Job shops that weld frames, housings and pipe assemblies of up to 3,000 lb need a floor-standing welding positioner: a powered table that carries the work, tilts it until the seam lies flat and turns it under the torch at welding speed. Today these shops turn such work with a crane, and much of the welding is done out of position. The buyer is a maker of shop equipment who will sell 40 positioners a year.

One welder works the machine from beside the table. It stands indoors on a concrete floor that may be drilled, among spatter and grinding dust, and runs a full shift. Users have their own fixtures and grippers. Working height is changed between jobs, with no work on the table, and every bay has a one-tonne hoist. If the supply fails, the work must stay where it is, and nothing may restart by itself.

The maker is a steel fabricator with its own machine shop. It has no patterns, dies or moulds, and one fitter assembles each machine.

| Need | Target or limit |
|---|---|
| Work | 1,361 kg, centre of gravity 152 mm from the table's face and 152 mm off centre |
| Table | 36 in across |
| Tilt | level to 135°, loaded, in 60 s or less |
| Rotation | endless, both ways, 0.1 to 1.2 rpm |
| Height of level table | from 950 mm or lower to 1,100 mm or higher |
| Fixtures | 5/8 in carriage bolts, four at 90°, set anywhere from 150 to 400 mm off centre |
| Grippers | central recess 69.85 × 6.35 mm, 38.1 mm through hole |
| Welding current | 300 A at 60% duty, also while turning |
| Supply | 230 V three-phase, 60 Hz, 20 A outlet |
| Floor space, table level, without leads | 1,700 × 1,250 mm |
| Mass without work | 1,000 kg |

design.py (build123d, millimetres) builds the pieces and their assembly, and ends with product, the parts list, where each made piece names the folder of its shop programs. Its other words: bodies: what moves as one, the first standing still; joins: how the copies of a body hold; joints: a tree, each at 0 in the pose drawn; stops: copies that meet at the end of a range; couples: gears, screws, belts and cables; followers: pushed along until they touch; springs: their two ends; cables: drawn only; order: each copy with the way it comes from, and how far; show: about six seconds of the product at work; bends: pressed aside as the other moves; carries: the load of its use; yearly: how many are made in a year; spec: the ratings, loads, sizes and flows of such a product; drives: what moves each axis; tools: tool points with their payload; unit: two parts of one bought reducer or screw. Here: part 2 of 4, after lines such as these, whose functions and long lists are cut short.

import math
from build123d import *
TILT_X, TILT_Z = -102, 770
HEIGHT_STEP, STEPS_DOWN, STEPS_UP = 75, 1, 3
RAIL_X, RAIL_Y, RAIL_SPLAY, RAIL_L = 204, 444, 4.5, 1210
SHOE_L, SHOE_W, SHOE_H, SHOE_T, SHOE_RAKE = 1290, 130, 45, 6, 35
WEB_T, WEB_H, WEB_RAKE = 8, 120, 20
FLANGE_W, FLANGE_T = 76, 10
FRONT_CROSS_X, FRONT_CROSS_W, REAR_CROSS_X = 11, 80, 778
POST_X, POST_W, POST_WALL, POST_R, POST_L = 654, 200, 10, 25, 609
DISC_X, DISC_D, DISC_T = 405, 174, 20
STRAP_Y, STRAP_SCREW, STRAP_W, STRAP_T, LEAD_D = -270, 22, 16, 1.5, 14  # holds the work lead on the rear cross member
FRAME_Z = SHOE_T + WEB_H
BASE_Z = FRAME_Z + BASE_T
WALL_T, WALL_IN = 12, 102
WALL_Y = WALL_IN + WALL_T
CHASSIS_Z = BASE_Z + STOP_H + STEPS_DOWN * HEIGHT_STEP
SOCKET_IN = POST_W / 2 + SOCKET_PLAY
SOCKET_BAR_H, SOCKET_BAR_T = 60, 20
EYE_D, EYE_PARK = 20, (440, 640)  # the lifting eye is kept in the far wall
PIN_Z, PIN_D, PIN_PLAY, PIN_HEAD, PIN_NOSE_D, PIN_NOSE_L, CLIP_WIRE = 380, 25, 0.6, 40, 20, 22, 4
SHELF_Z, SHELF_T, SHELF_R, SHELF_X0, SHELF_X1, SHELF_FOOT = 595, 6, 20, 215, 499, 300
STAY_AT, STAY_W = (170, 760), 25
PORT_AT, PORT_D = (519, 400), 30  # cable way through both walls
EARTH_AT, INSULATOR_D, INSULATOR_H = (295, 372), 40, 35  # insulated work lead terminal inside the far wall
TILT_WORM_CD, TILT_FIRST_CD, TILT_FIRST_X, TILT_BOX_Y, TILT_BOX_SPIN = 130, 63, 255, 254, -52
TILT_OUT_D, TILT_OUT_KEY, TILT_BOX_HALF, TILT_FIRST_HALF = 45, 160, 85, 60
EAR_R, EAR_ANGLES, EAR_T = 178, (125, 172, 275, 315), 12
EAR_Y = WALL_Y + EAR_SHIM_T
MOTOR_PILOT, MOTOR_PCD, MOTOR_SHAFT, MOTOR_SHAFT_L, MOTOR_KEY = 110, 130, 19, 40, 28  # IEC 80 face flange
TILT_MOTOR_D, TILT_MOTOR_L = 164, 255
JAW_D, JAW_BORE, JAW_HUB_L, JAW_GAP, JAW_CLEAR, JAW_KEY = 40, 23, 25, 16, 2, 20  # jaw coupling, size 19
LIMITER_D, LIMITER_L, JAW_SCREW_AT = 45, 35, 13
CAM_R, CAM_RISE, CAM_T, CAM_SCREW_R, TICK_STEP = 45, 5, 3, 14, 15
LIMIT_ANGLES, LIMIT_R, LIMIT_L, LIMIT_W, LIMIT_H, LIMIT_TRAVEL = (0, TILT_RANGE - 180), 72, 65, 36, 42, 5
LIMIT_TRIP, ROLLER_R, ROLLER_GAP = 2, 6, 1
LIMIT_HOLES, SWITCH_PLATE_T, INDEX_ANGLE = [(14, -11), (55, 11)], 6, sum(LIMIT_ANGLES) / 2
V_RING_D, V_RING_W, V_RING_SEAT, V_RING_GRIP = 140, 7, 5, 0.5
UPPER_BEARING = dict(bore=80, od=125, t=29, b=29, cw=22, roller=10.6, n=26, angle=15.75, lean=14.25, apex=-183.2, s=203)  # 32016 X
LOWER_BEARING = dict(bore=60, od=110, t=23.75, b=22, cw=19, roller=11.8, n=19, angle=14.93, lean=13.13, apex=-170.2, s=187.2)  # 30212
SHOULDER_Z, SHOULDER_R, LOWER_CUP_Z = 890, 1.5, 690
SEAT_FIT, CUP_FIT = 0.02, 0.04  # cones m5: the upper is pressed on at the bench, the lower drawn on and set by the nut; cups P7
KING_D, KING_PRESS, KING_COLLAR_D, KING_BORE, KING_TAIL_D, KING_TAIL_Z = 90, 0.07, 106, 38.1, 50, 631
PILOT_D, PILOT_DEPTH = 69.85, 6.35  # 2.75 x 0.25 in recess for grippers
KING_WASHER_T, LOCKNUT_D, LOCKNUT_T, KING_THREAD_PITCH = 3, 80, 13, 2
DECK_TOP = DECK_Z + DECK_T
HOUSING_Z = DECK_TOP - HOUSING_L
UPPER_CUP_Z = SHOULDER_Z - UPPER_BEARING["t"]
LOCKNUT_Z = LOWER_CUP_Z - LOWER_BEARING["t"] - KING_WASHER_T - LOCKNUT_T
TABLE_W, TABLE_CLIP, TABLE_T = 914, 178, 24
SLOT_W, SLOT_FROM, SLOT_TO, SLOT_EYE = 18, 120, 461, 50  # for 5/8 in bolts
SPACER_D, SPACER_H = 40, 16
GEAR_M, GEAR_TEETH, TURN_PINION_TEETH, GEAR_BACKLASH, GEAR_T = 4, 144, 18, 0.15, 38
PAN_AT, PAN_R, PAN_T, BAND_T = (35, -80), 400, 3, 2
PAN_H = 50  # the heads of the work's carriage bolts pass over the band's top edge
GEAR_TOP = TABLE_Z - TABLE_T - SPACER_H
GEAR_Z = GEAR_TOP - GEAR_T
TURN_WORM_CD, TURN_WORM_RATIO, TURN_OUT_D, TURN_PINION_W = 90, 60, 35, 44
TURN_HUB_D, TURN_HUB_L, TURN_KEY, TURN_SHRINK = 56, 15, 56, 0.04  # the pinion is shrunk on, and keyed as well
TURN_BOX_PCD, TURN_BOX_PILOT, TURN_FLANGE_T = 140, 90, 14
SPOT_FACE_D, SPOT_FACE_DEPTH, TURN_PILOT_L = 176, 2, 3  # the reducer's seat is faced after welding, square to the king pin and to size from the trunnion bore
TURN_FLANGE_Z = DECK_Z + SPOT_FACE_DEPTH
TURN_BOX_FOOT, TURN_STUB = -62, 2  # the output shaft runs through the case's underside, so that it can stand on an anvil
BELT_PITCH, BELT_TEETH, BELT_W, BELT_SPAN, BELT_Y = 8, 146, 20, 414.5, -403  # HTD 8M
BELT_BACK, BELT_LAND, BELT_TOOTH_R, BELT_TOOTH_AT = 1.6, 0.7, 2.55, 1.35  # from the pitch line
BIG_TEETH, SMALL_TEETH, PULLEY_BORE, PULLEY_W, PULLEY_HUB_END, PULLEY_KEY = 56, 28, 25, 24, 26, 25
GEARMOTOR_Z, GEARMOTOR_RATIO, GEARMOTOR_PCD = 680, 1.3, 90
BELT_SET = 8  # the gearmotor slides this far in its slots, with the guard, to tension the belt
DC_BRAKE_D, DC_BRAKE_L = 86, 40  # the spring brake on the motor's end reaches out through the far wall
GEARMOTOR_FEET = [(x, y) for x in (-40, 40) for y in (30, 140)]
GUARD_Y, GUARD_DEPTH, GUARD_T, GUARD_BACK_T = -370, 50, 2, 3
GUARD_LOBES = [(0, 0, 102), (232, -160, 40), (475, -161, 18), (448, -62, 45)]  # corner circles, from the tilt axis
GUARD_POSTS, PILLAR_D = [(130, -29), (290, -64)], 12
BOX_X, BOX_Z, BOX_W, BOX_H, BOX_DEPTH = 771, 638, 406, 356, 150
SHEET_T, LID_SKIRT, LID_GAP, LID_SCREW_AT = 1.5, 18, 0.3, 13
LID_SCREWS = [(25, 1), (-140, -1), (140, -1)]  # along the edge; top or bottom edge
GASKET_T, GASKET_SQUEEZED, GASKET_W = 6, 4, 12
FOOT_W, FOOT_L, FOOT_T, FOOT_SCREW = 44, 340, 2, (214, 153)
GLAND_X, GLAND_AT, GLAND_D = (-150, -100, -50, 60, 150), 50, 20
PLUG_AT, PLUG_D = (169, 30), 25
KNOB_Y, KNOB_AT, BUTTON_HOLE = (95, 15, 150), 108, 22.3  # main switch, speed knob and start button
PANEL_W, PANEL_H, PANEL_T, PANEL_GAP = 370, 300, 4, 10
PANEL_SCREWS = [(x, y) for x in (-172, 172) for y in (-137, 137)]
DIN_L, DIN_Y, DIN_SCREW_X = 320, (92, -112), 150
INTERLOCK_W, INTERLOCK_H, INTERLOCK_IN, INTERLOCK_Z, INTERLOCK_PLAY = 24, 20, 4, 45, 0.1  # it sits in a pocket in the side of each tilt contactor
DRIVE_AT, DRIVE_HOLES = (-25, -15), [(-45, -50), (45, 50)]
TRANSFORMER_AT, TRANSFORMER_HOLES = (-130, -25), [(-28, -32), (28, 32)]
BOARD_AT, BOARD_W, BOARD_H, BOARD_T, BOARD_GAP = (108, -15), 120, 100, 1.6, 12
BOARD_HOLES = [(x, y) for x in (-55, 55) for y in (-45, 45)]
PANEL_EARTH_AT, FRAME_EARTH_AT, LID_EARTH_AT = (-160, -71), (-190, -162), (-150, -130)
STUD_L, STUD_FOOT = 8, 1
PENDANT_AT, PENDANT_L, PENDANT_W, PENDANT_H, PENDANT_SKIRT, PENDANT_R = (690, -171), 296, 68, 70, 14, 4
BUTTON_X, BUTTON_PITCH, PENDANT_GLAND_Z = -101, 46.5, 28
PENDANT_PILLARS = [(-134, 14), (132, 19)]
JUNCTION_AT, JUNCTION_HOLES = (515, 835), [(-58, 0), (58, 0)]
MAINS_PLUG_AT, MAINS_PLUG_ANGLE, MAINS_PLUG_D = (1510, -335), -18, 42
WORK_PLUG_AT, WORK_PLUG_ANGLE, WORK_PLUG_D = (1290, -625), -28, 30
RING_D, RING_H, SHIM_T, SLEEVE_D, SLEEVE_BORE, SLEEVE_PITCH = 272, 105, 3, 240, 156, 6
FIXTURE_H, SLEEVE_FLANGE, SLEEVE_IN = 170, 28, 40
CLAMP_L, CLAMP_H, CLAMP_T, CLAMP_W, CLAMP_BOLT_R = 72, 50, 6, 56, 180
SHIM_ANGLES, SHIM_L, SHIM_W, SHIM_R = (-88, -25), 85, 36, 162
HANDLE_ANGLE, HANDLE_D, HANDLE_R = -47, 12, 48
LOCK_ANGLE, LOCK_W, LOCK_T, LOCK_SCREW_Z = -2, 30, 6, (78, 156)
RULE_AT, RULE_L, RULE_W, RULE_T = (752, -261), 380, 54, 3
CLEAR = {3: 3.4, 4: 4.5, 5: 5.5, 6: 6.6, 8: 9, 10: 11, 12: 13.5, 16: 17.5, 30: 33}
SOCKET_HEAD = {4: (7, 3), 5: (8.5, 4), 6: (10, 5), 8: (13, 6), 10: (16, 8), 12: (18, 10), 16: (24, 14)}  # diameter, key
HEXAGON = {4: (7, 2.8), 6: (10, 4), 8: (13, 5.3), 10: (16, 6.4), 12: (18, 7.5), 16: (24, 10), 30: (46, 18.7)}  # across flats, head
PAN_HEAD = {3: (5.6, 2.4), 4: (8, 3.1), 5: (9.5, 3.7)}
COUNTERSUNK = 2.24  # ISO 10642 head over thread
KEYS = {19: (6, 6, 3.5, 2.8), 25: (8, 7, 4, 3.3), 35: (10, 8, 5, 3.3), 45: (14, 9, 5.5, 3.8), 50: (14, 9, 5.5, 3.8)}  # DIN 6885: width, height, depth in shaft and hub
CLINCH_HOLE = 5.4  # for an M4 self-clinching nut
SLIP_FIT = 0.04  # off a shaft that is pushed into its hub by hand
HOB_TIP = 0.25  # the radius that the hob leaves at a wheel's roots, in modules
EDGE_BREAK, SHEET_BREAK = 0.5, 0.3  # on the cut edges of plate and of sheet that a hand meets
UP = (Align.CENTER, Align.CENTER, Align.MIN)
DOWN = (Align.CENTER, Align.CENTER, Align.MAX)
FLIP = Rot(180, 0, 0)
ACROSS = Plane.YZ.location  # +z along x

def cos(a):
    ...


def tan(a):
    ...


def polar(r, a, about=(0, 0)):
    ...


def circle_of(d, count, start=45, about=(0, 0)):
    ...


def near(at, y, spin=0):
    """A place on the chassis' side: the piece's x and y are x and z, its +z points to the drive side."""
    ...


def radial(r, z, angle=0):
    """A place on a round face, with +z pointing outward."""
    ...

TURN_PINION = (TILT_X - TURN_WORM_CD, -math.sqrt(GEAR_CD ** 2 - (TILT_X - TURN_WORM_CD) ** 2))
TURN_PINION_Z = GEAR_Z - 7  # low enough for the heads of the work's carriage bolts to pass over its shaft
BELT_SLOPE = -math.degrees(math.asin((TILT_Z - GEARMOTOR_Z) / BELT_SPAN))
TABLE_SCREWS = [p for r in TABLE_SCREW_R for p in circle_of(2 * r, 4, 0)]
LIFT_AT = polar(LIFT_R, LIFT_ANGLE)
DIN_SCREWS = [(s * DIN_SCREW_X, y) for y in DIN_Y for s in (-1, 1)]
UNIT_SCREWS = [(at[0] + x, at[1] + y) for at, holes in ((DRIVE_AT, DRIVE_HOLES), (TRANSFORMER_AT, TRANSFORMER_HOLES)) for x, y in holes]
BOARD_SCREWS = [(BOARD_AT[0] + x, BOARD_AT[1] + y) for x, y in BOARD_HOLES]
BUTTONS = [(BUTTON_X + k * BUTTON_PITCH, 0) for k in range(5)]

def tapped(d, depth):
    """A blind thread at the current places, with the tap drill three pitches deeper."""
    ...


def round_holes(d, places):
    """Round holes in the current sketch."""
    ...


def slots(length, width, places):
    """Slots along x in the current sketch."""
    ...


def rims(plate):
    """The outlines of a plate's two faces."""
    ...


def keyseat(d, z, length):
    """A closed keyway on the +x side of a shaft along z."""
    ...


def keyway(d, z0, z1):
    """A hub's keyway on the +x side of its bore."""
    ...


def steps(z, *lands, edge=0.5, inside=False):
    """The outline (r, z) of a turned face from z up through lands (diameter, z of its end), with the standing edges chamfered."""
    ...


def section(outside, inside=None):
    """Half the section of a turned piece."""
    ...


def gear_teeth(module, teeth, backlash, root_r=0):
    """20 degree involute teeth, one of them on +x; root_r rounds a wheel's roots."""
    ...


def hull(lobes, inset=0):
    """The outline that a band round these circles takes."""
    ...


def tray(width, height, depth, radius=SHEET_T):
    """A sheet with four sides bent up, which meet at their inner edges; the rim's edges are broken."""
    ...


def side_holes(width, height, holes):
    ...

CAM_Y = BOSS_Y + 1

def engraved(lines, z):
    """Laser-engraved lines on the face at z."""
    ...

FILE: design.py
def make_gear_guard_band():
    with BuildPart() as band:
        Cylinder(PAN_R, PAN_H, align=UP)
        Hole(PAN_R - BAND_T)
        chamfer(rims(band), SHEET_BREAK)
    return band.part


# ======================================================================== table

KING_TOP = SPACER_H + TABLE_T - 0.5
KING_THREAD = (HOUSING_Z + 3 - GEAR_TOP, LOCKNUT_Z + LOCKNUT_T + 2 - GEAR_TOP)
LOWER_SEAT_TOP, UPPER_SEAT = LOWER_CUP_Z + 10 - GEAR_TOP, (UPPER_CUP_Z - 6 - GEAR_TOP, SHOULDER_Z - GEAR_TOP)
KING_PIN = (steps(KING_TAIL_Z - GEAR_TOP, (KING_TAIL_D, KING_THREAD[0]), (LOWER_BEARING["bore"] + SEAT_FIT, LOWER_SEAT_TOP),
                  (UPPER_BEARING["bore"] - 4, UPPER_SEAT[0]), (UPPER_BEARING["bore"] + SEAT_FIT, UPPER_SEAT[1]), (KING_D + KING_PRESS, 0), (KING_COLLAR_D, SPACER_H), (KING_D - SLIP_FIT, KING_TOP), edge=1),
            steps(KING_TAIL_Z - GEAR_TOP, (KING_BORE, KING_TOP + 0.5 - PILOT_DEPTH), (PILOT_D, KING_TOP), inside=True))
SPACER = steps(0, (SPACER_D, SPACER_H)), steps(0, (CLEAR[16], SPACER_H), inside=True)
TURN_PINION_TIP = GEAR_M * (TURN_PINION_TEETH + 2)


def rotation_pinion_blank(tip=TURN_PINION_TIP):
    return steps(-TURN_HUB_L, (TURN_HUB_D, 0), (tip, TURN_PINION_W), edge=1), steps(-TURN_HUB_L, (TURN_OUT_D - TURN_SHRINK, TURN_PINION_W), inside=True)


def table_outline():
    with BuildSketch() as outline:
        Rectangle(TABLE_W, TABLE_W)
        chamfer(outline.vertices(), TABLE_CLIP)
        with PolarLocations((SLOT_FROM + SLOT_TO) / 2, 4, 45):
            SlotCenterToCenter(SLOT_TO - SLOT_FROM, SLOT_W, mode=Mode.SUBTRACT)
        round_holes(SLOT_EYE, circle_of(2 * SLOT_TO, 4))
    return outline.sketch


def make_table():
    with BuildPart() as table:
        extrude(table_outline(), amount=TABLE_T)
        chamfer(table.edges().filter_by(Plane.XY), EDGE_BREAK)
        Hole(KING_D / 2)
        with Locations(*TABLE_SCREWS):
            Hole(8)
        with Locations(LIFT_AT):
            Hole(EYE_D / 2)
    return table.part


def make_table_spacer():
    with BuildPart() as spacer:
        revolve(section(*SPACER), Axis.Z)
    return spacer.part


def make_bull_gear():
    with BuildPart() as gear:
        extrude(gear_teeth(GEAR_M, GEAR_TEETH, GEAR_BACKLASH, HOB_TIP * GEAR_M), amount=GEAR_T)
        Hole(KING_D / 2)
        with Locations(*[Pos(x, y) * FLIP for x, y in TABLE_SCREWS]):
            CounterSinkHole(CLEAR[16] / 2, COUNTERSUNK * 8, counter_sink_angle=90)
    return gear.part


def make_king_pin():
    """Pressed into the bull gear; its collar is clamped between gear and table."""
    with BuildPart() as pin:
        revolve(section(*KING_PIN), Axis.Z)
        shoulder = pin.edges().filter_by(GeomType.CIRCLE).filter_by_position(Axis.Z, UPPER_SEAT[1] - 0.1, UPPER_SEAT[1] + 0.1).sort_by(SortBy.RADIUS)
        fillet(shoulder[0], SHOULDER_R)
    return pin.part


def make_rotation_pinion():
    with BuildPart() as pinion:
        extrude(gear_teeth(GEAR_M, TURN_PINION_TEETH, GEAR_BACKLASH), amount=TURN_PINION_W)
        Cylinder(TURN_HUB_D / 2, TURN_HUB_L, align=DOWN)
        revolve(section(*rotation_pinion_blank(TURN_PINION_TIP + 0.02)), Axis.Z, mode=Mode.INTERSECT)
        keyway(TURN_OUT_D, -TURN_HUB_L, TURN_PINION_W)
    return pinion.part


# ======================================================================== belt guard

GUARD_OUTPUT = polar(BELT_SPAN, BELT_SLOPE)
GUARD_SCREWS = circle_of(GEARMOTOR_PCD, 4, about=GUARD_OUTPUT) + [(STAY_AT[0] - TILT_X, STAY_AT[1] - TILT_Z)]
GUARD_POST_L, GUARD_POST_TAP = GUARD_DEPTH - GUARD_T - GUARD_BACK_T, 12
GUARD_POST = steps(0, (PILLAR_D, GUARD_POST_L))


def make_guard_back():
    with BuildPart() as back:
        with BuildSketch():
            add(hull(GUARD_LOBES, GUARD_T + 1))
            round_holes(PULLEY_BORE + 10, [(0, 0), GUARD_OUTPUT])
            round_holes(CLEAR[8], GUARD_SCREWS[:-1])
            slots(CLEAR[8] + BELT_SET, CLEAR[8], GUARD_SCREWS[-1:])
            round_holes(CLEAR[6], GUARD_POSTS)
        extrude(amount=GUARD_BACK_T)
        chamfer(rims(back), SHEET_BREAK)
    return back.part


def make_guard_face():
    with BuildPart() as face:
        extrude(hull(GUARD_LOBES, GUARD_T), amount=GUARD_T, dir=(0, 0, 1))
    return face.part


def make_guard_rim():
    with BuildPart() as rim:
        with BuildSketch():
            add(hull(GUARD_LOBES))
            add(hull(GUARD_LOBES, GUARD_T), mode=Mode.SUBTRACT)
        extrude(amount=GUARD_DEPTH)
        chamfer(rims(rim), SHEET_BREAK)
    return rim.part


def make_guard_post():
    with BuildPart() as post:
        revolve(section(GUARD_POST), Axis.Z)
        with Locations((0, 0, GUARD_POST_L)):
            tapped(6, GUARD_POST_TAP)
    return post.part


# ======================================================================== control box and pendant

LID_W, LID_H = (size + 2 * (SHEET_T + LID_GAP) for size in (BOX_W, BOX_H))
LID_Z = BOX_DEPTH + GASKET_SQUEEZED + SHEET_T
STANDOFF_HOLE = {3: 4.2, 5: 7.1}
BOX_HOLES = ([("-y", x, GLAND_AT, GLAND_D + 0.4) for x in GLAND_X] + [("-x", y, KNOB_AT, BUTTON_HOLE) for y in KNOB_Y] + [("+y", *PLUG_AT, PLUG_D)]
             + [("+y" if s > 0 else "-y", x, LID_Z - LID_SCREW_AT, CLINCH_HOLE) for x, s in LID_SCREWS])
LID_HOLES = [("-y" if s > 0 else "+y", x, LID_SCREW_AT, CLEAR[4]) for x, s in LID_SCREWS]
CASE_H = PENDANT_H - SHEET_T - PENDANT_R
CASE_HOLES = [("+x", 0, PENDANT_GLAND_Z, GLAND_D + 0.4)]
PENDANT_LID_L, PENDANT_LID_W = (size + 2 * (SHEET_T + LID_GAP) for size in (PENDANT_L, PENDANT_W))
PILLAR_ROD, PILLAR_L, PILLAR_TAP = 8, PENDANT_H - 2 * SHEET_T, 9
PILLAR = steps(0, (PILLAR_ROD, PILLAR_L))
PENDANT_LID_HOLES = [(x, -y) for x, y in PENDANT_PILLARS]


def make_control_box():
    # its four corners are welded shut; the beads are left out
    with BuildPart() as box:
        tray(BOX_W, BOX_H, BOX_DEPTH)
        side_holes(BOX_W, BOX_H, BOX_HOLES)
        with Locations(*PANEL_SCREWS):
            Cylinder(STANDOFF_HOLE[5] / 2, SHEET_T, align=UP, mode=Mode.SUBTRACT)
        with Locations(FRAME_EARTH_AT):
            Cylinder(CLEAR[4] / 2, SHEET_T, align=UP, mode=Mode.SUBTRACT)
    return box.part


def make_box_lid():
    with BuildPart() as lid:
        tray(LID_W, LID_H, LID_SKIRT)
        side_holes(LID_W, LID_H, LID_HOLES)
    return lid.part


def make_lid_gasket():
    with BuildPart() as gasket:
        with BuildSketch():
            Rectangle(BOX_W, BOX_H)
            RectangleRounded(BOX_W - 2 * GASKET_W, BOX_H - 2 * GASKET_W, 4, mode=Mode.SUBTRACT)
        extrude(amount=GASKET_T)
    return gasket.part


def make_box_foot():
    with BuildPart() as foot:
        with BuildSketch():
            with Locations((10 - FOOT_W / 2, 0)):
                RectangleRounded(FOOT_W, FOOT_L, 4)
            round_holes(CLEAR[6], [(0, -FOOT_SCREW[1]), (0, FOOT_SCREW[1])])
            round_holes(CLEAR[4], [(-FRAME_EARTH_AT[0] - FOOT_SCREW[0], -FRAME_EARTH_AT[1])])
        extrude(amount=FOOT_T)
        chamfer(rims(foot), SHEET_BREAK)
    return foot.part


def make_panel():
    with BuildPart() as panel:
        with BuildSketch():
            RectangleRounded(PANEL_W, PANEL_H, 5)
            round_holes(CLEAR[5], PANEL_SCREWS)
        extrude(amount=PANEL_T)
        with Locations(*DIN_SCREWS, *UNIT_SCREWS, PANEL_EARTH_AT):
            Hole(2)
        with Locations(*BOARD_SCREWS):
            Hole(STANDOFF_HOLE[3] / 2)
    return panel.part


def make_control_board():
    with BuildPart() as board:
        with BuildSketch():
            Rectangle(BOARD_W, BOARD_H)
            round_holes(3.2, BOARD_HOLES)
        extrude(amount=BOARD_T)
    return board.part


def make_pendant_case():
    with BuildPart() as case:
        tray(PENDANT_L, PENDANT_W, CASE_H)
        side_holes(PENDANT_L, PENDANT_W, CASE_HOLES)
    return case.part


def make_pendant_lid():
    with BuildPart() as lid:
        tray(PENDANT_LID_L, PENDANT_LID_W, PENDANT_SKIRT, PENDANT_R)
        with Locations(*BUTTONS):
            Hole(BUTTON_HOLE / 2)
        with Locations(*PENDANT_LID_HOLES):
            Hole(CLEAR[4] / 2)
    return lid.part


def make_pendant_pillar():
    with BuildPart() as pillar:
        revolve(section(PILLAR), Axis.Z)
        with Locations((0, 0, PILLAR_L)):
            tapped(4, PILLAR_TAP)
    return pillar.part


# ======================================================================== the user's fixture, from the table's face

RING_TOP = SHIM_T + RING_H
FIXTURE_RING = steps(SHIM_T, (RING_D, RING_TOP), edge=1.5), steps(SHIM_T, (SLEEVE_D + 2, RING_TOP - SLEEVE_IN - 5), (SLEEVE_D, RING_TOP), inside=True)
FIXTURE_SLEEVE = steps(RING_TOP - SLEEVE_IN, (SLEEVE_D, FIXTURE_H - SLEEVE_FLANGE), (RING_D, FIXTURE_H), edge=1.5), steps(RING_TOP - SLEEVE_IN, (SLEEVE_BORE, FIXTURE_H), edge=1.5, inside=True)
GROOVE_W, GROOVE_DEPTH, LOCK_TAP = 3, 3, 8
GROOVES = [RING_TOP + 2 + k * SLEEVE_PITCH for k in range(5)]  # the open turns of the thread, as rings
LOCK_L = LOCK_SCREW_Z[1] - LOCK_SCREW_Z[0] + 22
HANDLE_LEG = 12


def make_fixture_ring():
    with BuildPart() as ring:
        revolve(section(*FIXTURE_RING), Axis.Z)
        with Locations(radial(RING_D / 2, LOCK_SCREW_Z[0], LOCK_ANGLE)):
            tapped(6, LOCK_TAP)
    return ring.part


def make_fixture_sleeve():
    with BuildPart() as sleeve:
        revolve(section(*FIXTURE_SLEEVE), Axis.Z)
        with BuildSketch(Plane.XZ):
            with Locations(*[(SLEEVE_D / 2, z) for z in GROOVES]):
                Rectangle(2 * GROOVE_DEPTH, GROOVE_W, align=(Align.CENTER, Align.MIN))
        revolve(axis=Axis.Z, mode=Mode.SUBTRACT)
        with Locations(radial(RING_D / 2, LOCK_SCREW_Z[1], LOCK_ANGLE)):
            tapped(6, LOCK_TAP)
    return sleeve.part


def make_fixture_foot():
    with BuildPart() as foot:
        with BuildSketch(Plane.YZ):
            Polygon((0, 0), (CLAMP_L, 0), (CLAMP_L, CLAMP_T), (CLAMP_T, CLAMP_T), (CLAMP_T, CLAMP_H), (0, CLAMP_H), align=None)
        extrude(amount=CLAMP_W / 2, both=True)
        with Locations((0, CLAMP_BOLT_R - RING_D / 2)):
            Hole(CLEAR[16] / 2)
    return foot.part


def make_fixture_shim():
    with BuildPart() as shim:
        Box(SHIM_L, SHIM_W, SHIM_T, align=UP)
    return shim.part


def make_fixture_handle():
    with BuildPart() as handle:
        with BuildLine() as rod:
            Line((0, -HANDLE_R), (HANDLE_LEG, -HANDLE_R))
            JernArc((HANDLE_LEG, -HANDLE_R), (1, 0), HANDLE_R, 180)
            Line((HANDLE_LEG, HANDLE_R), (0, HANDLE_R))
        with BuildSketch(Plane.YZ):
            with Locations((-HANDLE_R, 0)):
                Circle(HANDLE_D / 2)
        sweep(path=rod.line)
    return handle.part


def make_fixture_lock():
    with BuildPart() as bar:
        with BuildSketch():
            RectangleRounded(LOCK_L, LOCK_W, 2)
            round_holes(CLEAR[6], [(s * (LOCK_SCREW_Z[1] - LOCK_SCREW_Z[0]) / 2, 0) for s in (-1, 1)])
        extrude(amount=LOCK_T)
    return bar.part


def make_rule():
    with BuildPart() as rule:
        Box(RULE_L, RULE_W, RULE_T, align=(Align.CENTER, Align.MIN, Align.MIN))
        with Locations((16 - RULE_L / 2, RULE_W / 2)):
            Hole(3.5)
        engraved([[(25.4 * k - RULE_L / 2, RULE_W - 12), (25.4 * k - RULE_L / 2, RULE_W)] for k in range(1, 15)], RULE_T)
    return rule.part


# ======================================================================== bought drives

MOTOR_GLAND = Location((4 - TILT_MOTOR_D / 2, -56, 70), (90, 0, 0))


def make_tilt_motor():
    """Face flange on z = 0, the body along +z: stator with fins, brake and fan under the cowl."""
    r, cowl = TILT_MOTOR_D / 2, 125
    with BuildPart() as motor:
        revolve(section([(MOTOR_PILOT / 2, -3.5), (MOTOR_PILOT / 2, 0), (r - 2, 0), (r - 2, 16), (r - 14, 16), (r - 14, cowl), (r, cowl), (r, TILT_MOTOR_L)]), Axis.Z)
        fillet(motor.edges().filter_by(GeomType.CIRCLE).sort_by(Axis.Z)[-1], 22)
        with Locations((0, 0, 22)):
            with PolarLocations(r - 9, 24):
                Box(14, 3, cowl - 22, align=UP)
        with Locations((-r + 4, 0, 70)):
            Box(60, 80, 80)  # terminal box
        with Locations(MOTOR_GLAND):
            Cylinder(11, 20, align=DOWN)  # gland
        with Locations((0, 0, TILT_MOTOR_L)):
            Cylinder(52, 2, align=DOWN, mode=Mode.SUBTRACT)  # fan grille
        revolve(section([(10.1, -4), (10.1, 24), (40.5, 24), (40.5, 136), (10.1, 136), (10.1, 171), (45.5, 171), (45.5, 183), (10.1, 183), (10.1, 201)]), Axis.Z, mode=Mode.SUBTRACT)
        with Locations(*circle_of(MOTOR_PCD, 4)):
            Cylinder(4, 14, align=UP, mode=Mode.SUBTRACT)
    return motor.part


MOTOR_KEY_AT = -MOTOR_SHAFT_L + 17


def make_tilt_rotor():
    with BuildPart() as rotor:
        revolve(section(steps(-MOTOR_SHAFT_L, (MOTOR_SHAFT - 0.02, 0), (20.1, 24.2), (80, 135.8), (20.1, 172), (90, 182), (20.1, 200))), Axis.Z)
        keyseat(MOTOR_SHAFT, MOTOR_KEY_AT, MOTOR_KEY)
    return rotor.part


TILT_WHEEL_R, TILT_FIRST_R = 104, 47
TILT_WORM_AXIS = Pos(0, -TILT_WORM_CD) * ACROSS
TILT_INPUT_AXIS = Pos(TILT_FIRST_X, TILT_FIRST_CD - TILT_WORM_CD)
TILT_WHEEL = steps(-TILT_BOX_HALF, (70, -24), (2 * TILT_WHEEL_R, 24), (70, TILT_BOX_HALF))
TILT_WORM = steps(-135, (35, -55), (2 * (TILT_WORM_CD - TILT_WHEEL_R) - 1, 55), (35, TILT_FIRST_X - 14), (2 * TILT_FIRST_R, TILT_FIRST_X + 14), (35, TILT_FIRST_X + 42))
INPUT_END = -TILT_FIRST_HALF - MOTOR_SHAFT_L
INPUT_KEY_AT = INPUT_END + MOTOR_SHAFT_L + MOTOR_KEY_AT


def make_tilt_reducer():
    """The output runs along z through the origin, the flange is at -z, and the worms lie on the -y side."""
    face, upright = EAR_Y - TILT_BOX_Y, Rot(0, 0, TILT_BOX_SPIN - 90)
    with BuildPart() as case:
        revolve(section(steps(face + EAR_T, (140, -TILT_BOX_HALF + 8), (294, TILT_BOX_HALF - 8), (220, TILT_BOX_HALF - 2), edge=4)), Axis.Z)
        with BuildSketch(Plane.XY.offset(face)):
            Circle(95)
            for a in EAR_ANGLES:
                with Locations(polar(EAR_R / 2, TILT_BOX_SPIN - a)):
                    SlotCenterToCenter(EAR_R, 44, rotation=TILT_BOX_SPIN - a)
            round_holes(CLEAR[12], [polar(EAR_R, TILT_BOX_SPIN - a) for a in EAR_ANGLES])
        extrude(amount=EAR_T)
        with Locations(TILT_WORM_AXIS):
            Cylinder(60, 296)
            Cylinder(52, TILT_FIRST_X, align=UP)
            with Locations((0, 0, TILT_FIRST_X)):
                Cylinder(70, 100)
        with Locations(TILT_INPUT_AXIS):
            Cylinder(40, 2 * TILT_FIRST_HALF)
        with Locations(TILT_WORM_AXIS * Pos(-58, 0, -120) * Rot(0, -90, 0)):
            Cylinder(9, 14, align=UP)  # vent plug, at the top as mounted
        with Locations((0, 0, face)):
            Cylinder(55, -face - TILT_BOX_HALF - 2, align=UP, mode=Mode.SUBTRACT)  # room for the boss
            with Locations(upright):
                Box(100, 36, 36, align=(Align.MIN, Align.CENTER, Align.MIN), mode=Mode.SUBTRACT)  # the flange is open at the top, for a grease gun
        for place, lands in ((Location(), [(70.1, -120, 120), (2 * TILT_WHEEL_R + 6, -24.2, 24.2)]),
                             (TILT_WORM_AXIS, [(35.1, -135.2, TILT_FIRST_X + 42.2), (57, -55.2, 55.2), (2 * TILT_FIRST_R + 6, TILT_FIRST_X - 14.2, TILT_FIRST_X + 14.2)]),
                             (TILT_INPUT_AXIS, [(25.1, -80, 50.2), (36, -26.2, 26.2)])):
            for d, z0, z1 in lands:
                with Locations(place * Pos(0, 0, z0)):
                    Cylinder(d / 2, z1 - z0, align=UP, mode=Mode.SUBTRACT)
    return case.part


def make_tilt_wheel():
    with BuildPart() as wheel:
        revolve(section(TILT_WHEEL, steps(-TILT_BOX_HALF, (TILT_OUT_D, TILT_BOX_HALF), inside=True)), Axis.Z)
        keyway(TILT_OUT_D, -TILT_BOX_HALF, TILT_BOX_HALF)
    return wheel.part


def make_tilt_worm():
    with BuildPart() as worm:
        revolve(section(TILT_WORM), Axis.Z)
    return worm.part


def make_tilt_input():
    with BuildPart() as worm:
        revolve(section(steps(INPUT_END, (MOTOR_SHAFT - 0.02, -TILT_FIRST_HALF), (25, -26), (2 * (TILT_FIRST_CD - TILT_FIRST_R) - 1, 26), (25, 50))), Axis.Z)
        keyseat(MOTOR_SHAFT, INPUT_KEY_AT, MOTOR_KEY)
    return worm.part


def jaws(count):
    """A coupling's jaws, each a twelfth of the ring."""
    with BuildSketch() as ring:
        for k in range(count):
            Polygon((0, 0), *[polar(JAW_D, 30 + 360 * k / count + s * 15) for s in (-1, 1)], align=None)
        Circle(JAW_D / 2, mode=Mode.INTERSECT)
        Circle(JAW_BORE / 2, mode=Mode.SUBTRACT)
    return ring.sketch


def make_jaw_hub(length, *lands):
    """The jaws stand on z = 0, and the hub's lands (diameter, z of the end) run up to it."""
    with BuildPart() as hub:
        revolve(section(steps(-length, *lands), steps(-length, (MOTOR_SHAFT, 0), inside=True)), Axis.Z)
        extrude(jaws(3), amount=JAW_GAP - JAW_CLEAR)
        keyway(MOTOR_SHAFT, -length, 0)
        with Locations(radial(0, -JAW_SCREW_AT)):
            Cylinder(2.5, JAW_D, align=UP, mode=Mode.SUBTRACT)
    return hub.part


def make_coupling_hub():
    return make_jaw_hub(JAW_HUB_L, (JAW_D, 0))


def make_torque_limiter():
    """Setting nut, disc spring and linings, and the hub with its jaws."""
    return make_jaw_hub(LIMITER_L, (36, -28), (LIMITER_D, -19), (JAW_D, 0))


def make_coupling_spider():
    with BuildPart() as spider:
        with BuildSketch(Plane.XY.offset(JAW_CLEAR)):
            Circle(JAW_D / 2)
            Circle(9, mode=Mode.SUBTRACT)
            add(jaws(6), mode=Mode.SUBTRACT)
        extrude(amount=JAW_GAP - 2 * JAW_CLEAR)
        with PolarLocations(16, 6):
            Cylinder(1.5, JAW_GAP, align=UP)  # spacing nubs
    return spider.part


TURN_WHEEL_R = 71.5
TURN_WORM_AXIS = near((TURN_WORM_CD, 0), 0)
TURN_WORM_END = TURN_PINION[1] - BELT_Y + 6
PULLEY_KEY_Y = BELT_Y + 10.5
TURN_SEAT = TURN_PINION_Z - TILT_Z
TURN_KEY_AT = TURN_SEAT + (TURN_PINION_W - TURN_HUB_L) / 2
CIRCLIP_T, CIRCLIP_GROOVE = 1.5, 33  # DIN 471, 35 mm


def make_rotation_reducer():
    """The output runs up z from the wheel at the origin; the worm lies along y on the +x side. It tilts with the table, so it is sealed and has no vent."""
    face = TURN_FLANGE_Z - TILT_Z
    with BuildPart() as case:
        revolve(section(steps(TURN_BOX_FOOT, (150, -55), (200, 55), (110, face - TURN_FLANGE_T), (172, face), edge=1.5)), Axis.Z)
        revolve(section(steps(face - TURN_FLANGE_T, (TURN_BOX_PILOT - 0.05, face + TURN_PILOT_L))), Axis.Z)
        with Locations(TURN_WORM_AXIS):
            Cylinder(44, 184)
        with Locations(*[(x, y, face) for x, y in circle_of(TURN_BOX_PCD, 4)]):
            Cylinder(CLEAR[10] / 2, TURN_FLANGE_T, align=DOWN, mode=Mode.SUBTRACT)
        for place, lands in ((Location(), [(45.1, TURN_BOX_FOOT, 130), (2 * TURN_WHEEL_R + 6, -16.2, 16.2)]), (TURN_WORM_AXIS, [(25.1, -80.2, 100), (42, -40.2, 40.2)])):
            for d, z0, z1 in lands:
                with Locations(place * Pos(0, 0, z0)):
                    Cylinder(d / 2, z1 - z0, align=UP, mode=Mode.SUBTRACT)
    return case.part


def make_rotation_wheel():
    """The shaft has a lip seal at each end. Its smooth lower end takes the force when the pinion is pushed home, and the bearings none."""
    top = TURN_SEAT + TURN_PINION_W
    with BuildPart() as wheel:
        revolve(section(steps(TURN_BOX_FOOT - TURN_STUB, (45, -16), (2 * TURN_WHEEL_R, 16), (45, TURN_SEAT - TURN_HUB_L), (TURN_OUT_D, top + 5))), Axis.Z)
        with BuildSketch(Plane.XY.offset(top)):
            Circle(TURN_OUT_D)
            Circle(CIRCLIP_GROOVE / 2, mode=Mode.SUBTRACT)
        extrude(amount=CIRCLIP_T + 0.1, mode=Mode.SUBTRACT)
        keyseat(TURN_OUT_D, TURN_KEY_AT, TURN_KEY)
    return wheel.part


def make_rotation_worm():
    with BuildPart() as worm:
        revolve(section(steps(-80, (25, -40), (2 * (TURN_WORM_CD - TURN_WHEEL_R) - 1, 40), (PULLEY_BORE - 0.02, TURN_WORM_END))), Axis.Z)
        keyseat(PULLEY_BORE, TURN_PINION[1] - PULLEY_KEY_Y, PULLEY_KEY)
    return worm.part


GEARMOTOR_L, DC_MOTOR_L = 205, 257
DC_GLAND = radial(81, -130, -90)

def make_gearmotor_case():
    """The output face is z = 0 and the motor lies toward -z; +y is up."""
    foot = SHELF_Z - GEARMOTOR_Z
    with BuildPart() as case:
        with BuildSketch() as body:
            with Locations((0, foot)):
                Rectangle(112, 140, align=(Align.CENTER, Align.MIN))
            fillet(body.vertices().group_by(Axis.Y)[-1], 20)
        extrude(amount=-172)
        with BuildSketch(Plane.XY.offset(-172)):  # motor flange
            RectangleRounded(164, 164, 55)
        extrude(amount=172 - GEARMOTOR_L)
        with BuildSketch(Plane.XY.offset(-125)) as rib:  # joint between the two halves
            with Locations((0, foot)):
                Rectangle(124, 144, align=(Align.CENTER, Align.MIN))
            fillet(rib.vertices().group_by(Axis.Y)[-1], 22)
        extrude(amount=-14)
        with Locations((56, 5, -88)):
            Box(3, 50, 56)  # rating plate
        with Locations(Location((-5, 55, -137), (-90, 0, 0))):  # filler cap
            Cylinder(33, 32, align=UP)
            Cylinder(29, 40, align=UP)
            with Locations((0, 0, 32)):
                Cylinder(36, 5)
        with Locations(Location((70, foot, -177), (-90, 0, 0))):  # oil cup
            Cylinder(22, 98, align=UP)
            with Locations((0, 0, 97)):
                Cylinder(27, 8, align=UP)
        with Locations(*circle_of(GEARMOTOR_PCD, 4)):
            Cylinder(4, 18, align=DOWN, mode=Mode.SUBTRACT)
        with Locations(*[Location((x, foot, -y), (90, 0, 0)) for x, y in GEARMOTOR_FEET]):
            Cylinder(5, 22, align=DOWN, mode=Mode.SUBTRACT)
        revolve(section([(10.1, -GEARMOTOR_L), (10.1, -120), (32, -120), (32, -59.8), (12.55, -59.8), (12.55, 0)]), Axis.Z, mode=Mode.SUBTRACT)
    return case.part


def make_rotation_motor():
    with BuildPart() as motor:
        revolve(section(steps(-DC_MOTOR_L - DC_BRAKE_L, (DC_BRAKE_D, -DC_MOTOR_L), (128, 12 - DC_MOTOR_L), (142, 0), edge=4)), Axis.Z)  # brake and motor
        with Locations(*[radial(71, 45 - DC_MOTOR_L, a) for a in (0, 180)]):
            Cylinder(12, 12)  # brush caps
        with Locations(DC_GLAND):
            Cylinder(9, 16, align=DOWN)  # gland
        revolve(section([(10.1, -285.2), (10.1, -279), (33, -279), (33, -269), (10.1, -269), (10.1, -225), (24, -225), (24, -170), (42.5, -170), (42.5, -29.8), (10.1, -29.8), (10.1, 0)]), Axis.Z, mode=Mode.SUBTRACT)
    return motor.part


def make_rotation_armature():
    with BuildPart() as armature:
        revolve(section(steps(-285, (20.1, -278), (64, -270), (20.1, -220), (44, -169.8), (84, -30), (20.1, GEARMOTOR_L - 119.5), (32, GEARMOTOR_L - 90.5))), Axis.Z)
    return armature.part


def make_gearmotor_output():
    with BuildPart() as output:
        revolve(section(steps(-90, (62, -60), (PULLEY_BORE - 0.02, GUARD_Y - BELT_Y + 6))), Axis.Z)
        keyseat(PULLEY_BORE, GUARD_Y - PULLEY_KEY_Y, PULLEY_KEY)
    return output.part


def pitch_radius(teeth):
    return teeth * BELT_PITCH / (2 * math.pi)


BELT_LEAN = math.degrees(math.asin((pitch_radius(BIG_TEETH) - pitch_radius(SMALL_TEETH)) / BELT_SPAN))
BELT_RUN = BELT_SPAN * cos(BELT_LEAN) / BELT_PITCH  # pitches in one straight run
BIG_SPIN = BELT_SLOPE + 90 - BELT_LEAN
SMALL_SPIN = BIG_SPIN - (math.ceil(BELT_RUN) - BELT_RUN) * 360 / SMALL_TEETH


def belt_teeth():
    """Their centres, from the top of the big pulley, clockwise."""
    big, small, top = pitch_radius(BIG_TEETH) - BELT_TOOTH_AT, pitch_radius(SMALL_TEETH) - BELT_TOOTH_AT, 90 - BELT_LEAN
    wrap = SMALL_TEETH * top / 180
    for s in range(BELT_TEETH):
        if s < BELT_RUN:
            yield polar(s * BELT_PITCH, -BELT_LEAN, polar(big, top))
        elif s < BELT_RUN + wrap:
            yield polar(small, top - (s - BELT_RUN) * 360 / SMALL_TEETH, (BELT_SPAN, 0))
        elif s < 2 * BELT_RUN + wrap:
            yield polar((s - BELT_RUN - wrap) * BELT_PITCH, 180 + BELT_LEAN, polar(small, -top, (BELT_SPAN, 0)))
        else:
            yield polar(big, top + (BELT_TEETH - s) * 360 / BIG_TEETH)


def make_belt():
    pulleys = [(0, 0, pitch_radius(BIG_TEETH)), (BELT_SPAN, 0, pitch_radius(SMALL_TEETH))]
    with BuildPart() as belt:
        with BuildSketch():
            add(hull(pulleys, -BELT_BACK))
            add(hull(pulleys, BELT_LAND), mode=Mode.SUBTRACT)
            with Locations(*belt_teeth()):
                Circle(BELT_TOOTH_R)
        extrude(amount=BELT_W / 2, both=True)
    return belt.part


PULLEY_SCREW_AT, BIG_HUB_D, SMALL_HUB_D = 20, 70, 56


def make_pulley(teeth, hub, flanged):
    """Teeth centred on z = 0, the hub along +z; a groove and the keyway point along +x."""
    r = pitch_radius(teeth)
    with BuildPart() as pulley:
        with BuildSketch():
            Circle(r - BELT_LAND)
            with PolarLocations(r - BELT_TOOTH_AT, teeth):
                Circle(BELT_TOOTH_R + 0.35, mode=Mode.SUBTRACT)
        extrude(amount=PULLEY_W / 2, both=True)
        if flanged:
            with Locations((0, 0, PULLEY_W / 2), Pos(0, 0, -PULLEY_W / 2) * FLIP):
                Cylinder(r + 2, 1.2, align=UP)
        Cylinder(hub / 2, PULLEY_HUB_END, align=UP)
        Hole(PULLEY_BORE / 2)
        keyway(PULLEY_BORE, -PULLEY_W, PULLEY_HUB_END)
        with Locations(radial(0, PULLEY_SCREW_AT)):
            Cylinder(3, hub, align=UP, mode=Mode.SUBTRACT)
    return pulley.part


def make_bearing_cup(od, cw, angle, apex, **_):
    """Its back lies on z = 0."""
    with BuildPart() as cup:
        Cylinder(od / 2, cw, align=UP)
        fillet(cup.edges().filter_by(GeomType.CIRCLE).sort_by(Axis.Z)[0], 1.5)
        Cone(0.04 - apex * tan(angle), 0.04 + (cw - apex) * tan(angle), cw, align=UP, mode=Mode.SUBTRACT)
    return cup.part


def make_bearing_cone(bore, t, b, roller, n, angle, lean, apex, s, **_):
    """Inner ring and rollers; its back lies on z = t."""
    taper, length, low, high = angle - lean, 0.68 * b, t - 0.87 * b, t - 0.19 * b
    r_low, r_high = ((z - apex) * tan(lean - taper) + 0.15 for z in (low, high))
    with BuildPart() as cone:
        with BuildSketch(Plane.XZ):
            Polygon((bore / 2, t - b), (r_low + 0.12 * roller, t - b), (r_low + 0.12 * roller, low), (r_low, low), (r_high, high),
                    (r_high + 0.35 * roller, high), (r_high + 0.35 * roller, t), (bore / 2 + 2, t), (bore / 2, t - 2), align=None)
        revolve(axis=Axis.Z)
        with Locations(*[Rot(0, 0, 360 * k / n) * Pos(0, 0, apex) * Rot(0, lean, 0) * Pos(0, 0, s) for k in range(n)]):
            Cone((s - length / 2) * tan(taper), (s + length / 2) * tan(taper), length)
    return cone.part


def make_shaft_seal(d, od, w):
    """The air side lies on z = 0."""
    r, h = d / 2, (od - d) / 2
    case = [(0.93, 0), (1, 0.1), (1, 0.9), (0.93, 1), (0.76, 1), (0.72, 0.95), (0.72, 0.28)]
    lip = [(0.3, 0.28), (0.25, 0.42), (0.3, 0.56), (0.36, 0.8), (0.3, 0.95), (0.23, 0.95), (0, 0.72), (0.2, 0.28), (0.22, 0)]
    with BuildPart() as seal:
        with BuildSketch(Plane.XZ):
            Polygon(*[(r + a * h, b * w) for a, b in case], *[(r + a * w, b * w) for a, b in lip], align=None)
        revolve(axis=Axis.Z)
    return seal.part


def make_v_ring():
    """Stretched round the housing; its lip bears on the underside of the bull gear."""
    r, lip = V_RING_D / 2, GEAR_Z - DECK_TOP
    with BuildPart() as ring:
        with BuildSketch(Plane.XZ):
            Polygon((r - V_RING_GRIP, 0), (r + V_RING_W - 1, 0), (r + V_RING_W - 1, 3.4), (r + 1.8, 3.4), (r + V_RING_W, lip - 1), (r + V_RING_W - 0.6, lip), (r - V_RING_GRIP, 4), align=None)
        revolve(axis=Axis.Z)
    return ring.part


def make_locknut():
    with BuildPart() as nut:
        revolve(section(steps(0, (LOCKNUT_D, LOCKNUT_T), edge=2), steps(0, (LOWER_BEARING["bore"], LOCKNUT_T), inside=True)), Axis.Z)
        with PolarLocations(LOCKNUT_D / 2, 4):
            Box(6, 7, 3 * LOCKNUT_T, mode=Mode.SUBTRACT)
    return nut.part


# ======================================================================== bought electrics

def din_clip(width):
    """The foot that snaps on a 35 mm rail, cut into a unit whose underside is 4 above the panel."""
    Box(width, 34, 7.5, align=UP, mode=Mode.SUBTRACT)
    with Locations((0, 0, 6.5)):
        Box(width, 35, 1, align=UP, mode=Mode.SUBTRACT)


def make_din_unit(width, height, depth, poles, pockets=False):
    """Rail-mounted switchgear with a row of screw terminals on each shoulder; a contactor has a pocket in each side for an interlock."""
    shoulder = 0.7 * depth
    with BuildPart() as unit:
        with Locations((0, 0, 4)):
            Box(width, height, shoulder - 4, align=UP)
            Box(width, min(45, height - 24), depth - 4, align=UP)
        din_clip(width)
        with Locations((0, 0, shoulder)):
            with GridLocations(width / poles, height - 12, poles, 2):
                Cylinder(min(3, 0.35 * width / poles), 4, align=DOWN, mode=Mode.SUBTRACT)
        if pockets:
            with Locations(*[(s * width / 2, 0, INTERLOCK_Z) for s in (-1, 1)]):
                Box(2 * INTERLOCK_IN, INTERLOCK_W + INTERLOCK_PLAY, INTERLOCK_H + INTERLOCK_PLAY, mode=Mode.SUBTRACT)
    return unit.part


def make_contactor_interlock():
    """Blocks the armature of one tilt contactor as soon as the other's moves."""
    # its rocker and the two clips that tie the pair together are left out
    with BuildPart() as interlock:
        Box(DOWN_X - UP_X - CONTACTOR_W + 2 * INTERLOCK_IN, INTERLOCK_W, INTERLOCK_H)
        chamfer(interlock.faces().filter_by(Plane.YZ).edges(), EDGE_BREAK)
    return interlock.part


def make_din_rail():
    with BuildPart() as rail:
        with BuildSketch(Plane.YZ):
            Polygon((0, 0), (13.5, 0), (13.5, 6.5), (17.5, 6.5), (17.5, 7.5), (12.5, 7.5), (12.5, 1), (0, 1), align=None)
            mirror(about=Plane.YZ)
        extrude(amount=DIN_L / 2, both=True)
        with GridLocations(2 * DIN_SCREW_X, 0, 2, 1):
            Hole(CLEAR[4] / 2)
    return rail.part


def make_dc_drive():
    with BuildPart() as drive:
        Box(104, 114, 3, align=UP)  # heat sink bracket
        with Locations((-50.5, 8, 0)):
            Box(3, 92, 48, align=UP)
        Box(98, 84, 14, align=UP)
        with Locations((0, -34, 14), (0, 34, 14)):
            Box(72, 12, 14, align=UP)  # terminals
        with Locations((-22, 0, 14)):
            Box(34, 36, 26, align=UP)
        with Locations((15, 0, 14), (34, 0, 14)):
            Cylinder(8, 24, align=UP)
        with Locations(*DRIVE_HOLES):
            Hole(CLEAR[4] / 2)
    return drive.part


def make_transformer():
    with BuildPart() as transformer:
        Box(76, 78, 3, align=UP)
        Box(76, 34, 66, align=UP)  # core
        with Locations((0, 0, 34)):
            Box(44, 64, 42)  # winding
        with Locations((0, -26, 55), (0, 26, 55)):
            Box(40, 12, 14, align=UP)  # terminals
        with Locations(*TRANSFORMER_HOLES):
            Hole(CLEAR[4] / 2)
    return transformer.part


def make_operator_head():
    """The bezel of a 22 mm button or knob; it seats on z = 0."""
    with BuildPart() as head:
        Cylinder(14.75, 8, align=UP)
        chamfer(head.edges().sort_by(Axis.Z)[-1], 2)
        Cylinder(11, 18, align=DOWN)
        with Locations((0, 0, 1)):
            Cylinder(11.4, 8, align=UP, mode=Mode.SUBTRACT)
    return head.part


def make_button():
    with BuildPart() as button:
        with Locations((0, 0, 5.2)):
            Cylinder(11.25, 6.8, align=UP)
        fillet(button.edges().sort_by(Axis.Z)[-1], 1.5)
    return button.part


def make_knob():
    with BuildPart() as knob:
        with Locations((0, 0, 1.1)):
            Cylinder(11.3, 10, align=UP)
        with BuildSketch(Plane.XY.offset(11)):
            SlotOverall(30, 8)
        extrude(amount=14)
    return knob.part


def make_contact_block(width, length):
    """Ring nut and contacts behind a panel of sheet."""
    with BuildPart() as block:
        with Locations((0, 0, -SHEET_T)):
            Cylinder(14, 13, align=DOWN)
        with Locations((0, 0, -14)):
            Box(width, length, 38, align=DOWN)
        Cylinder(11, 19, align=DOWN, mode=Mode.SUBTRACT)
        with Locations((0, 0, -52)):
            with GridLocations(width / 2, length - 12, 2, 2):
                Cylinder(3, 3, align=UP, mode=Mode.SUBTRACT)  # terminal screws
    return block.part


def make_gland():
    with BuildPart() as gland:
        with BuildSketch():
            RegularPolygon(12.5, 6, major_radius=False)
        extrude(amount=16)
        revolve(section([(GLAND_D / 2 - 0.7, -9), (GLAND_D / 2, -8.3), (GLAND_D / 2, 0), (12, 0), (12, 21), (8, 27)]), Axis.Z)
        Hole(6.9)
    return gland.part


def make_gland_nut():
    with BuildPart() as nut:
        with BuildSketch(Plane.XY.offset(-SHEET_T)):
            RegularPolygon(13, 6, major_radius=False)
            Circle(GLAND_D / 2, mode=Mode.SUBTRACT)
        extrude(amount=-6)
    return nut.part


def make_grommet():
    with BuildPart() as grommet:
        revolve(section(steps(-3, (PORT_D + 6, 0), (PORT_D, WALL_T), (PORT_D + 6, WALL_T + 3)), steps(-3, (PORT_D - 6, WALL_T + 3), edge=1, inside=True)), Axis.Z)
    return grommet.part


def make_hole_plug():
    r = PLUG_D / 2
    with BuildPart() as plug:
        revolve(section([(r - 0.5, -8), (r + 1.5, -SHEET_T - 0.6), (r + 1.5, -SHEET_T), (r + 0.6, -SHEET_T), (r + 0.6, 0), (r + 3, 0), (r + 2, 1.5)]), Axis.Z)
        Cylinder(r - 2, 8, align=DOWN, mode=Mode.SUBTRACT)
    return plug.part


PLUNGER_Z, PLUNGER_FREE = CAM_Y + CAM_T - WALL_Y - SWITCH_PLATE_T, LIMIT_R - CAM_R - ROLLER_GAP


def make_limit_switch():
    """It lies on z = 0 and runs along +x from its plunger's end."""
    with BuildPart() as switch:
        Box(LIMIT_L, LIMIT_W, LIMIT_H, align=(Align.MIN, Align.CENTER, Align.MIN))
        fillet(switch.edges().filter_by(Axis.Z), 3)
        with Locations(Pos(0, 0, PLUNGER_Z) * ACROSS):
            Cylinder(8, 8, align=DOWN)
            with Locations((0, 0, LIMIT_L)):
                Cylinder(9, 14, align=UP)  # gland
            with Locations((0, 0, 6 + LIMIT_TRAVEL)):
                Cylinder(4.05, 30, align=DOWN, mode=Mode.SUBTRACT)
        with Locations(*[(u, -v) for u, v in LIMIT_HOLES]):
            Hole(CLEAR[5] / 2)
    return switch.part


def make_limit_plunger():
    """The roller's tip is the origin."""
    with BuildPart() as plunger:
        with Locations((ROLLER_R, 0, 0)):
            Cylinder(ROLLER_R, 5)
            with Locations(ACROSS):
                Cylinder(4, PLUNGER_FREE, align=UP)
    return plunger.part


def make_junction_box():
    with BuildPart() as box:
        with BuildSketch():
            RectangleRounded(100, 90, 6)
        extrude(amount=70)
        fillet(box.edges().group_by(Axis.Z)[-1], 3)
        with BuildSketch():
            RectangleRounded(132, 24, 5)
            round_holes(CLEAR[5], JUNCTION_HOLES)
        extrude(amount=4)
        with Locations(Location((-30, -45, 40), (90, 0, 0))):
            Cylinder(14, 42, align=UP)  # capped socket for a foot switch
        with Locations(Location((0, 45, 30), (-90, 0, 0)), Location((-50, -25, 30), (0, -90, 0)), Location((-50, 25, 30), (0, -90, 0))):
            Cylinder(10, 18, align=UP)  # glands
    return box.part


def make_mains_plug():
    """The cord enters at z = 0."""
    with BuildPart() as plug:
        revolve(section([(11, 0), (15, 18), (MAINS_PLUG_D / 2, 26), (MAINS_PLUG_D / 2, 76), (MAINS_PLUG_D / 2 - 2, 78)]), Axis.Z)
        with Locations((0, 0, 78)):
            with PolarLocations(11, 4):
                Box(1.6, 8, 19, align=UP)
    return plug.part


def make_work_plug():
    with BuildPart() as plug:
        revolve(section([(8, 0), (WORK_PLUG_D / 2, 30), (WORK_PLUG_D / 2, 80), (6.5, 80), (6.5, 99), (5.5, 100)]), Axis.Z)
        with Locations((6.5, 0, 95)):
            Box(5, 5, 5)  # bayonet key
    return plug.part


def make_earth_terminal():
    with BuildPart() as ring:
        with BuildSketch():
            with Locations((4, 0)):
                SlotCenterToCenter(8, 8)
            round_holes(4.3, [(0, 0)])
        extrude(amount=0.8)
        with Locations(Pos(8, 0, 2.6) * ACROSS):
            Cylinder(2.5, 12, align=UP)
    return ring.part


STRAIGHT_BARREL, ANGLED_BARREL, BARREL_L = Pos(22, 0, 7) * ACROSS, Pos(24, 0, 3), 24


def make_cable_lug(barrel):
    with BuildPart() as lug:
        with BuildSketch():
            with Locations((10, 0)):
                SlotCenterToCenter(20, 24)
            round_holes(10.5, [(0, 0)])
        extrude(amount=3)
        with Locations(barrel):
            Cylinder(7, BARREL_L, align=UP)
    return lug.part


def make_insulator():
    """A stud below and a tapped insert above, which don't meet."""
    with BuildPart() as insulator:
        with BuildSketch():
            RegularPolygon(INSULATOR_D / 2, 8)
        extrude(amount=INSULATOR_H)
        Cylinder(5, WALL_T - 1, align=DOWN)
        with Locations((0, 0, INSULATOR_H)):
            Cylinder(5, 15, align=DOWN, mode=Mode.SUBTRACT)
    return insulator.part


def make_cable_strap():
    """It lies on z = 0 over a cable along x; its foot points along +y."""
    r = LEAD_D / 2
    with BuildPart() as strap:
        with BuildSketch(Plane.YZ):
            with Locations((0, r)):
                Circle(r + STRAP_T)
                Rectangle(3 * r, 2 * r, align=(Align.CENTER, Align.MAX), mode=Mode.SUBTRACT)
                Circle(r, mode=Mode.SUBTRACT)
            with Locations((r, 0)):
                Rectangle(STRAP_T, r, align=(Align.MIN, Align.MIN))
                Rectangle(STRAP_SCREW + STRAP_W / 2 - r, STRAP_T, align=(Align.MIN, Align.MIN))
        extrude(amount=STRAP_W / 2, both=True)
        with Locations((0, STRAP_SCREW)):
            Hole(CLEAR[6] / 2)
    return strap.part


# ======================================================================== fasteners

def hexagon_socket(across, z, depth):
    with BuildSketch(Plane.XY.offset(z)) as socket:
        RegularPolygon(across / 2, 6, major_radius=False)
    extrude(socket.sketch, amount=-depth, mode=Mode.SUBTRACT)


def shank(d, length):
    return [(d / 2 - 0.6 * min(d / 5, 1), -length), (d / 2, 0.6 * min(d / 5, 1) - length)]


def make_cap_screw(d, length):
    head, key = SOCKET_HEAD[d]
    with BuildPart() as screw:
        revolve(section([*shank(d, length), (d / 2, 0), (head / 2, 0), (head / 2, 0.9 * d), (head / 2 - 0.1 * d, d)]), Axis.Z)
        hexagon_socket(key, d, 0.55 * d)
    return screw.part


def make_countersunk_screw(d, length):
    with BuildPart() as screw:
        revolve(section([*shank(d, length), (d / 2, (1 - COUNTERSUNK) * d / 2), (COUNTERSUNK * d / 2, 0)]), Axis.Z)
        hexagon_socket(SOCKET_HEAD[d][1] - 2, 0, 0.4 * d)
    return screw.part


def make_button_screw(d, length):
    with BuildPart() as screw:
        revolve(section([*shank(d, length), (d / 2, 0), (0.875 * d, 0), (0.875 * d, 0.08 * d), (0.75 * d, 0.28 * d), (0.38 * d, 0.55 * d)]), Axis.Z)
        hexagon_socket(SOCKET_HEAD[d][1] - 1, 0.55 * d, 0.35 * d)
    return screw.part


def make_pan_screw(d, length):
    head, height = PAN_HEAD[d]
    with BuildPart() as screw:
        revolve(section([*shank(d, length), (d / 2, 0), (head / 2, 0), (head / 2, 0.45 * height), (0.3 * head, height)]), Axis.Z)
        with Locations((0, 0, height)):
            with PolarLocations(0, 2, angular_range=180):
                Box(0.5 * head, 0.12 * head, height, mode=Mode.SUBTRACT)
    return screw.part


def make_set_screw(d, length):
    with BuildPart() as screw:
        revolve(section([*shank(d, length), (d / 2, 0)]), Axis.Z)
        hexagon_socket(d / 2, 0, 0.45 * length)
    return screw.part


def hexagon(across, height):
    with BuildSketch() as flats:
        RegularPolygon(across / 2, 6, major_radius=False)
    extrude(flats.sketch, amount=height)
    revolve(section([(0.6 * across, 0), (0.6 * across, height - 0.06 * across), (0.49 * across, height)]), Axis.Z, mode=Mode.INTERSECT)


def make_bolt(d, length):
    with BuildPart() as bolt:
        hexagon(*HEXAGON[d])
        revolve(section([*shank(d, length), (d / 2, 0)]), Axis.Z)
    return bolt.part


def make_nut(d, height):
    with BuildPart() as nut:
        hexagon(HEXAGON[d][0], height)
        Hole(d / 2)
    return nut.part


def make_clinch_nut():
    with BuildPart() as nut:
        Cylinder(3.95, 2, align=UP)
        Cylinder(CLINCH_HOLE / 2, 0.9, align=DOWN)
        Hole(2)
    return nut.part


def make_weld_stud():
    with BuildPart() as stud:
        Cylinder(2.75, STUD_FOOT, align=UP)
        Cylinder(2, STUD_L, align=UP)
    return stud.part


def make_carriage_bolt():
    """DIN 603 M16 x 60; its square neck stands in the table's slot."""
    with BuildPart() as bolt:
        Cylinder(19, 8.5, align=UP)
        fillet(bolt.edges().sort_by(Axis.Z)[-1], 7.5)
        Box(16, 16, 12, align=DOWN)
        revolve(section([*shank(16, 60), (8, 0)]), Axis.Z)
    return bolt.part


def make_washer(bore, od, thickness):
    with BuildPart() as washer:
        Cylinder(od / 2, thickness, align=UP)
        Hole(bore / 2)
    return washer.part


def make_key(d, length):
    with BuildPart() as key:
        with BuildSketch():
            SlotOverall(length, KEYS[d][0])
        extrude(amount=KEYS[d][1])
    return key.part


def make_circlip():
    with BuildPart() as clip:
        with BuildSketch():
            Circle(CIRCLIP_GROOVE / 2 + 3.6)
            with Locations((-CIRCLIP_GROOVE / 2 - 2, 0)):
                RectangleRounded(7, 14, 2)
                Rectangle(10, 2, mode=Mode.SUBTRACT)
            Circle(CIRCLIP_GROOVE / 2, mode=Mode.SUBTRACT)
            round_holes(2.5, [(-CIRCLIP_GROOVE / 2 - 2.5, s * 4) for s in (-1, 1)])
        extrude(amount=CIRCLIP_T)
    return clip.part


def make_r_clip():
    grip, loop, bend, y = (PIN_NOSE_D + CLIP_WIRE) / 2 + 0.05, 2.4 * CLIP_WIRE, 2 * CLIP_WIRE, 3.2 * CLIP_WIRE
    x = math.sqrt((grip + bend) ** 2 - y ** 2)
    back = -x - math.sqrt((bend + loop) ** 2 - (y - loop) ** 2)
    f, g, tip = loop / (loop + bend), grip / (grip + bend), 78 + back - loop - CLIP_WIRE / 2
    with BuildPart() as clip:
        with BuildLine() as wire:
            Line((tip, 0), (back, 0))
            a = TangentArc((back, 0), (back + f * (-x - back), loop + f * (y - loop)), tangent=(-1, 0))
            b = TangentArc(a @ 1, (-g * x, g * y), tangent=a % 1)
            c = TangentArc(b @ 1, (g * x, g * y), tangent=b % 1)
            TangentArc(c @ 1, (x + 0.77 * bend, y - 0.64 * bend), tangent=c % 1)
        with BuildSketch(Plane((tip, 0, 0), z_dir=(-1, 0, 0))):
            Circle(CLIP_WIRE / 2)
        sweep(path=wire.line)
    return clip.part


def make_lifting_eye():
    """DIN 580 M20; its collar seats on z = 0."""
    with BuildPart() as eye:
        revolve(section([*shank(EYE_D, 30), (EYE_D / 2, 0), (20, 0), (20, 6), (12, 13)]), Axis.Z)
        with Locations((0, 0, 36)):
            Torus(28, 8, rotation=(90, 0, 0))
    return eye.part


def make_grease_nipple():
    with BuildPart() as nipple:
        hexagon(7, 3)
        revolve(section([*shank(6, 5.5), (3, 3), (2.45, 4.4), (2.45, 5.8), (3.25, 6.8), (3.25, 7.9), (1.6, 10.5)]), Axis.Z)
    return nipple.part


# ======================================================================== assembly

RAILS = [Location((RAIL_X, s * RAIL_Y, 0), (0, 0, -s * RAIL_SPLAY)) for s in (-1, 1)]
MEMBER_Z = SHOE_T + WEB_H / 2
DISC = RAILS[0] * Pos(DISC_X, 0, FRAME_Z + FLANGE_T)
STRAP = Pos(REAR_CROSS_X, STRAP_Y, FRAME_Z)
SOCKET_BARS = [Pos(POST_X - SOCKET_IN - WALL_T - SOCKET_BAR_T, 0, CHASSIS_Z + SOCKET_BAR_H / 2) * ACROSS,
               *[Pos(POST_X + SOCKET_IN + WALL_T, 0, BASE_Z + POST_L - (STEPS_UP - k) * HEIGHT_STEP) * ACROSS for k in range(2)]]
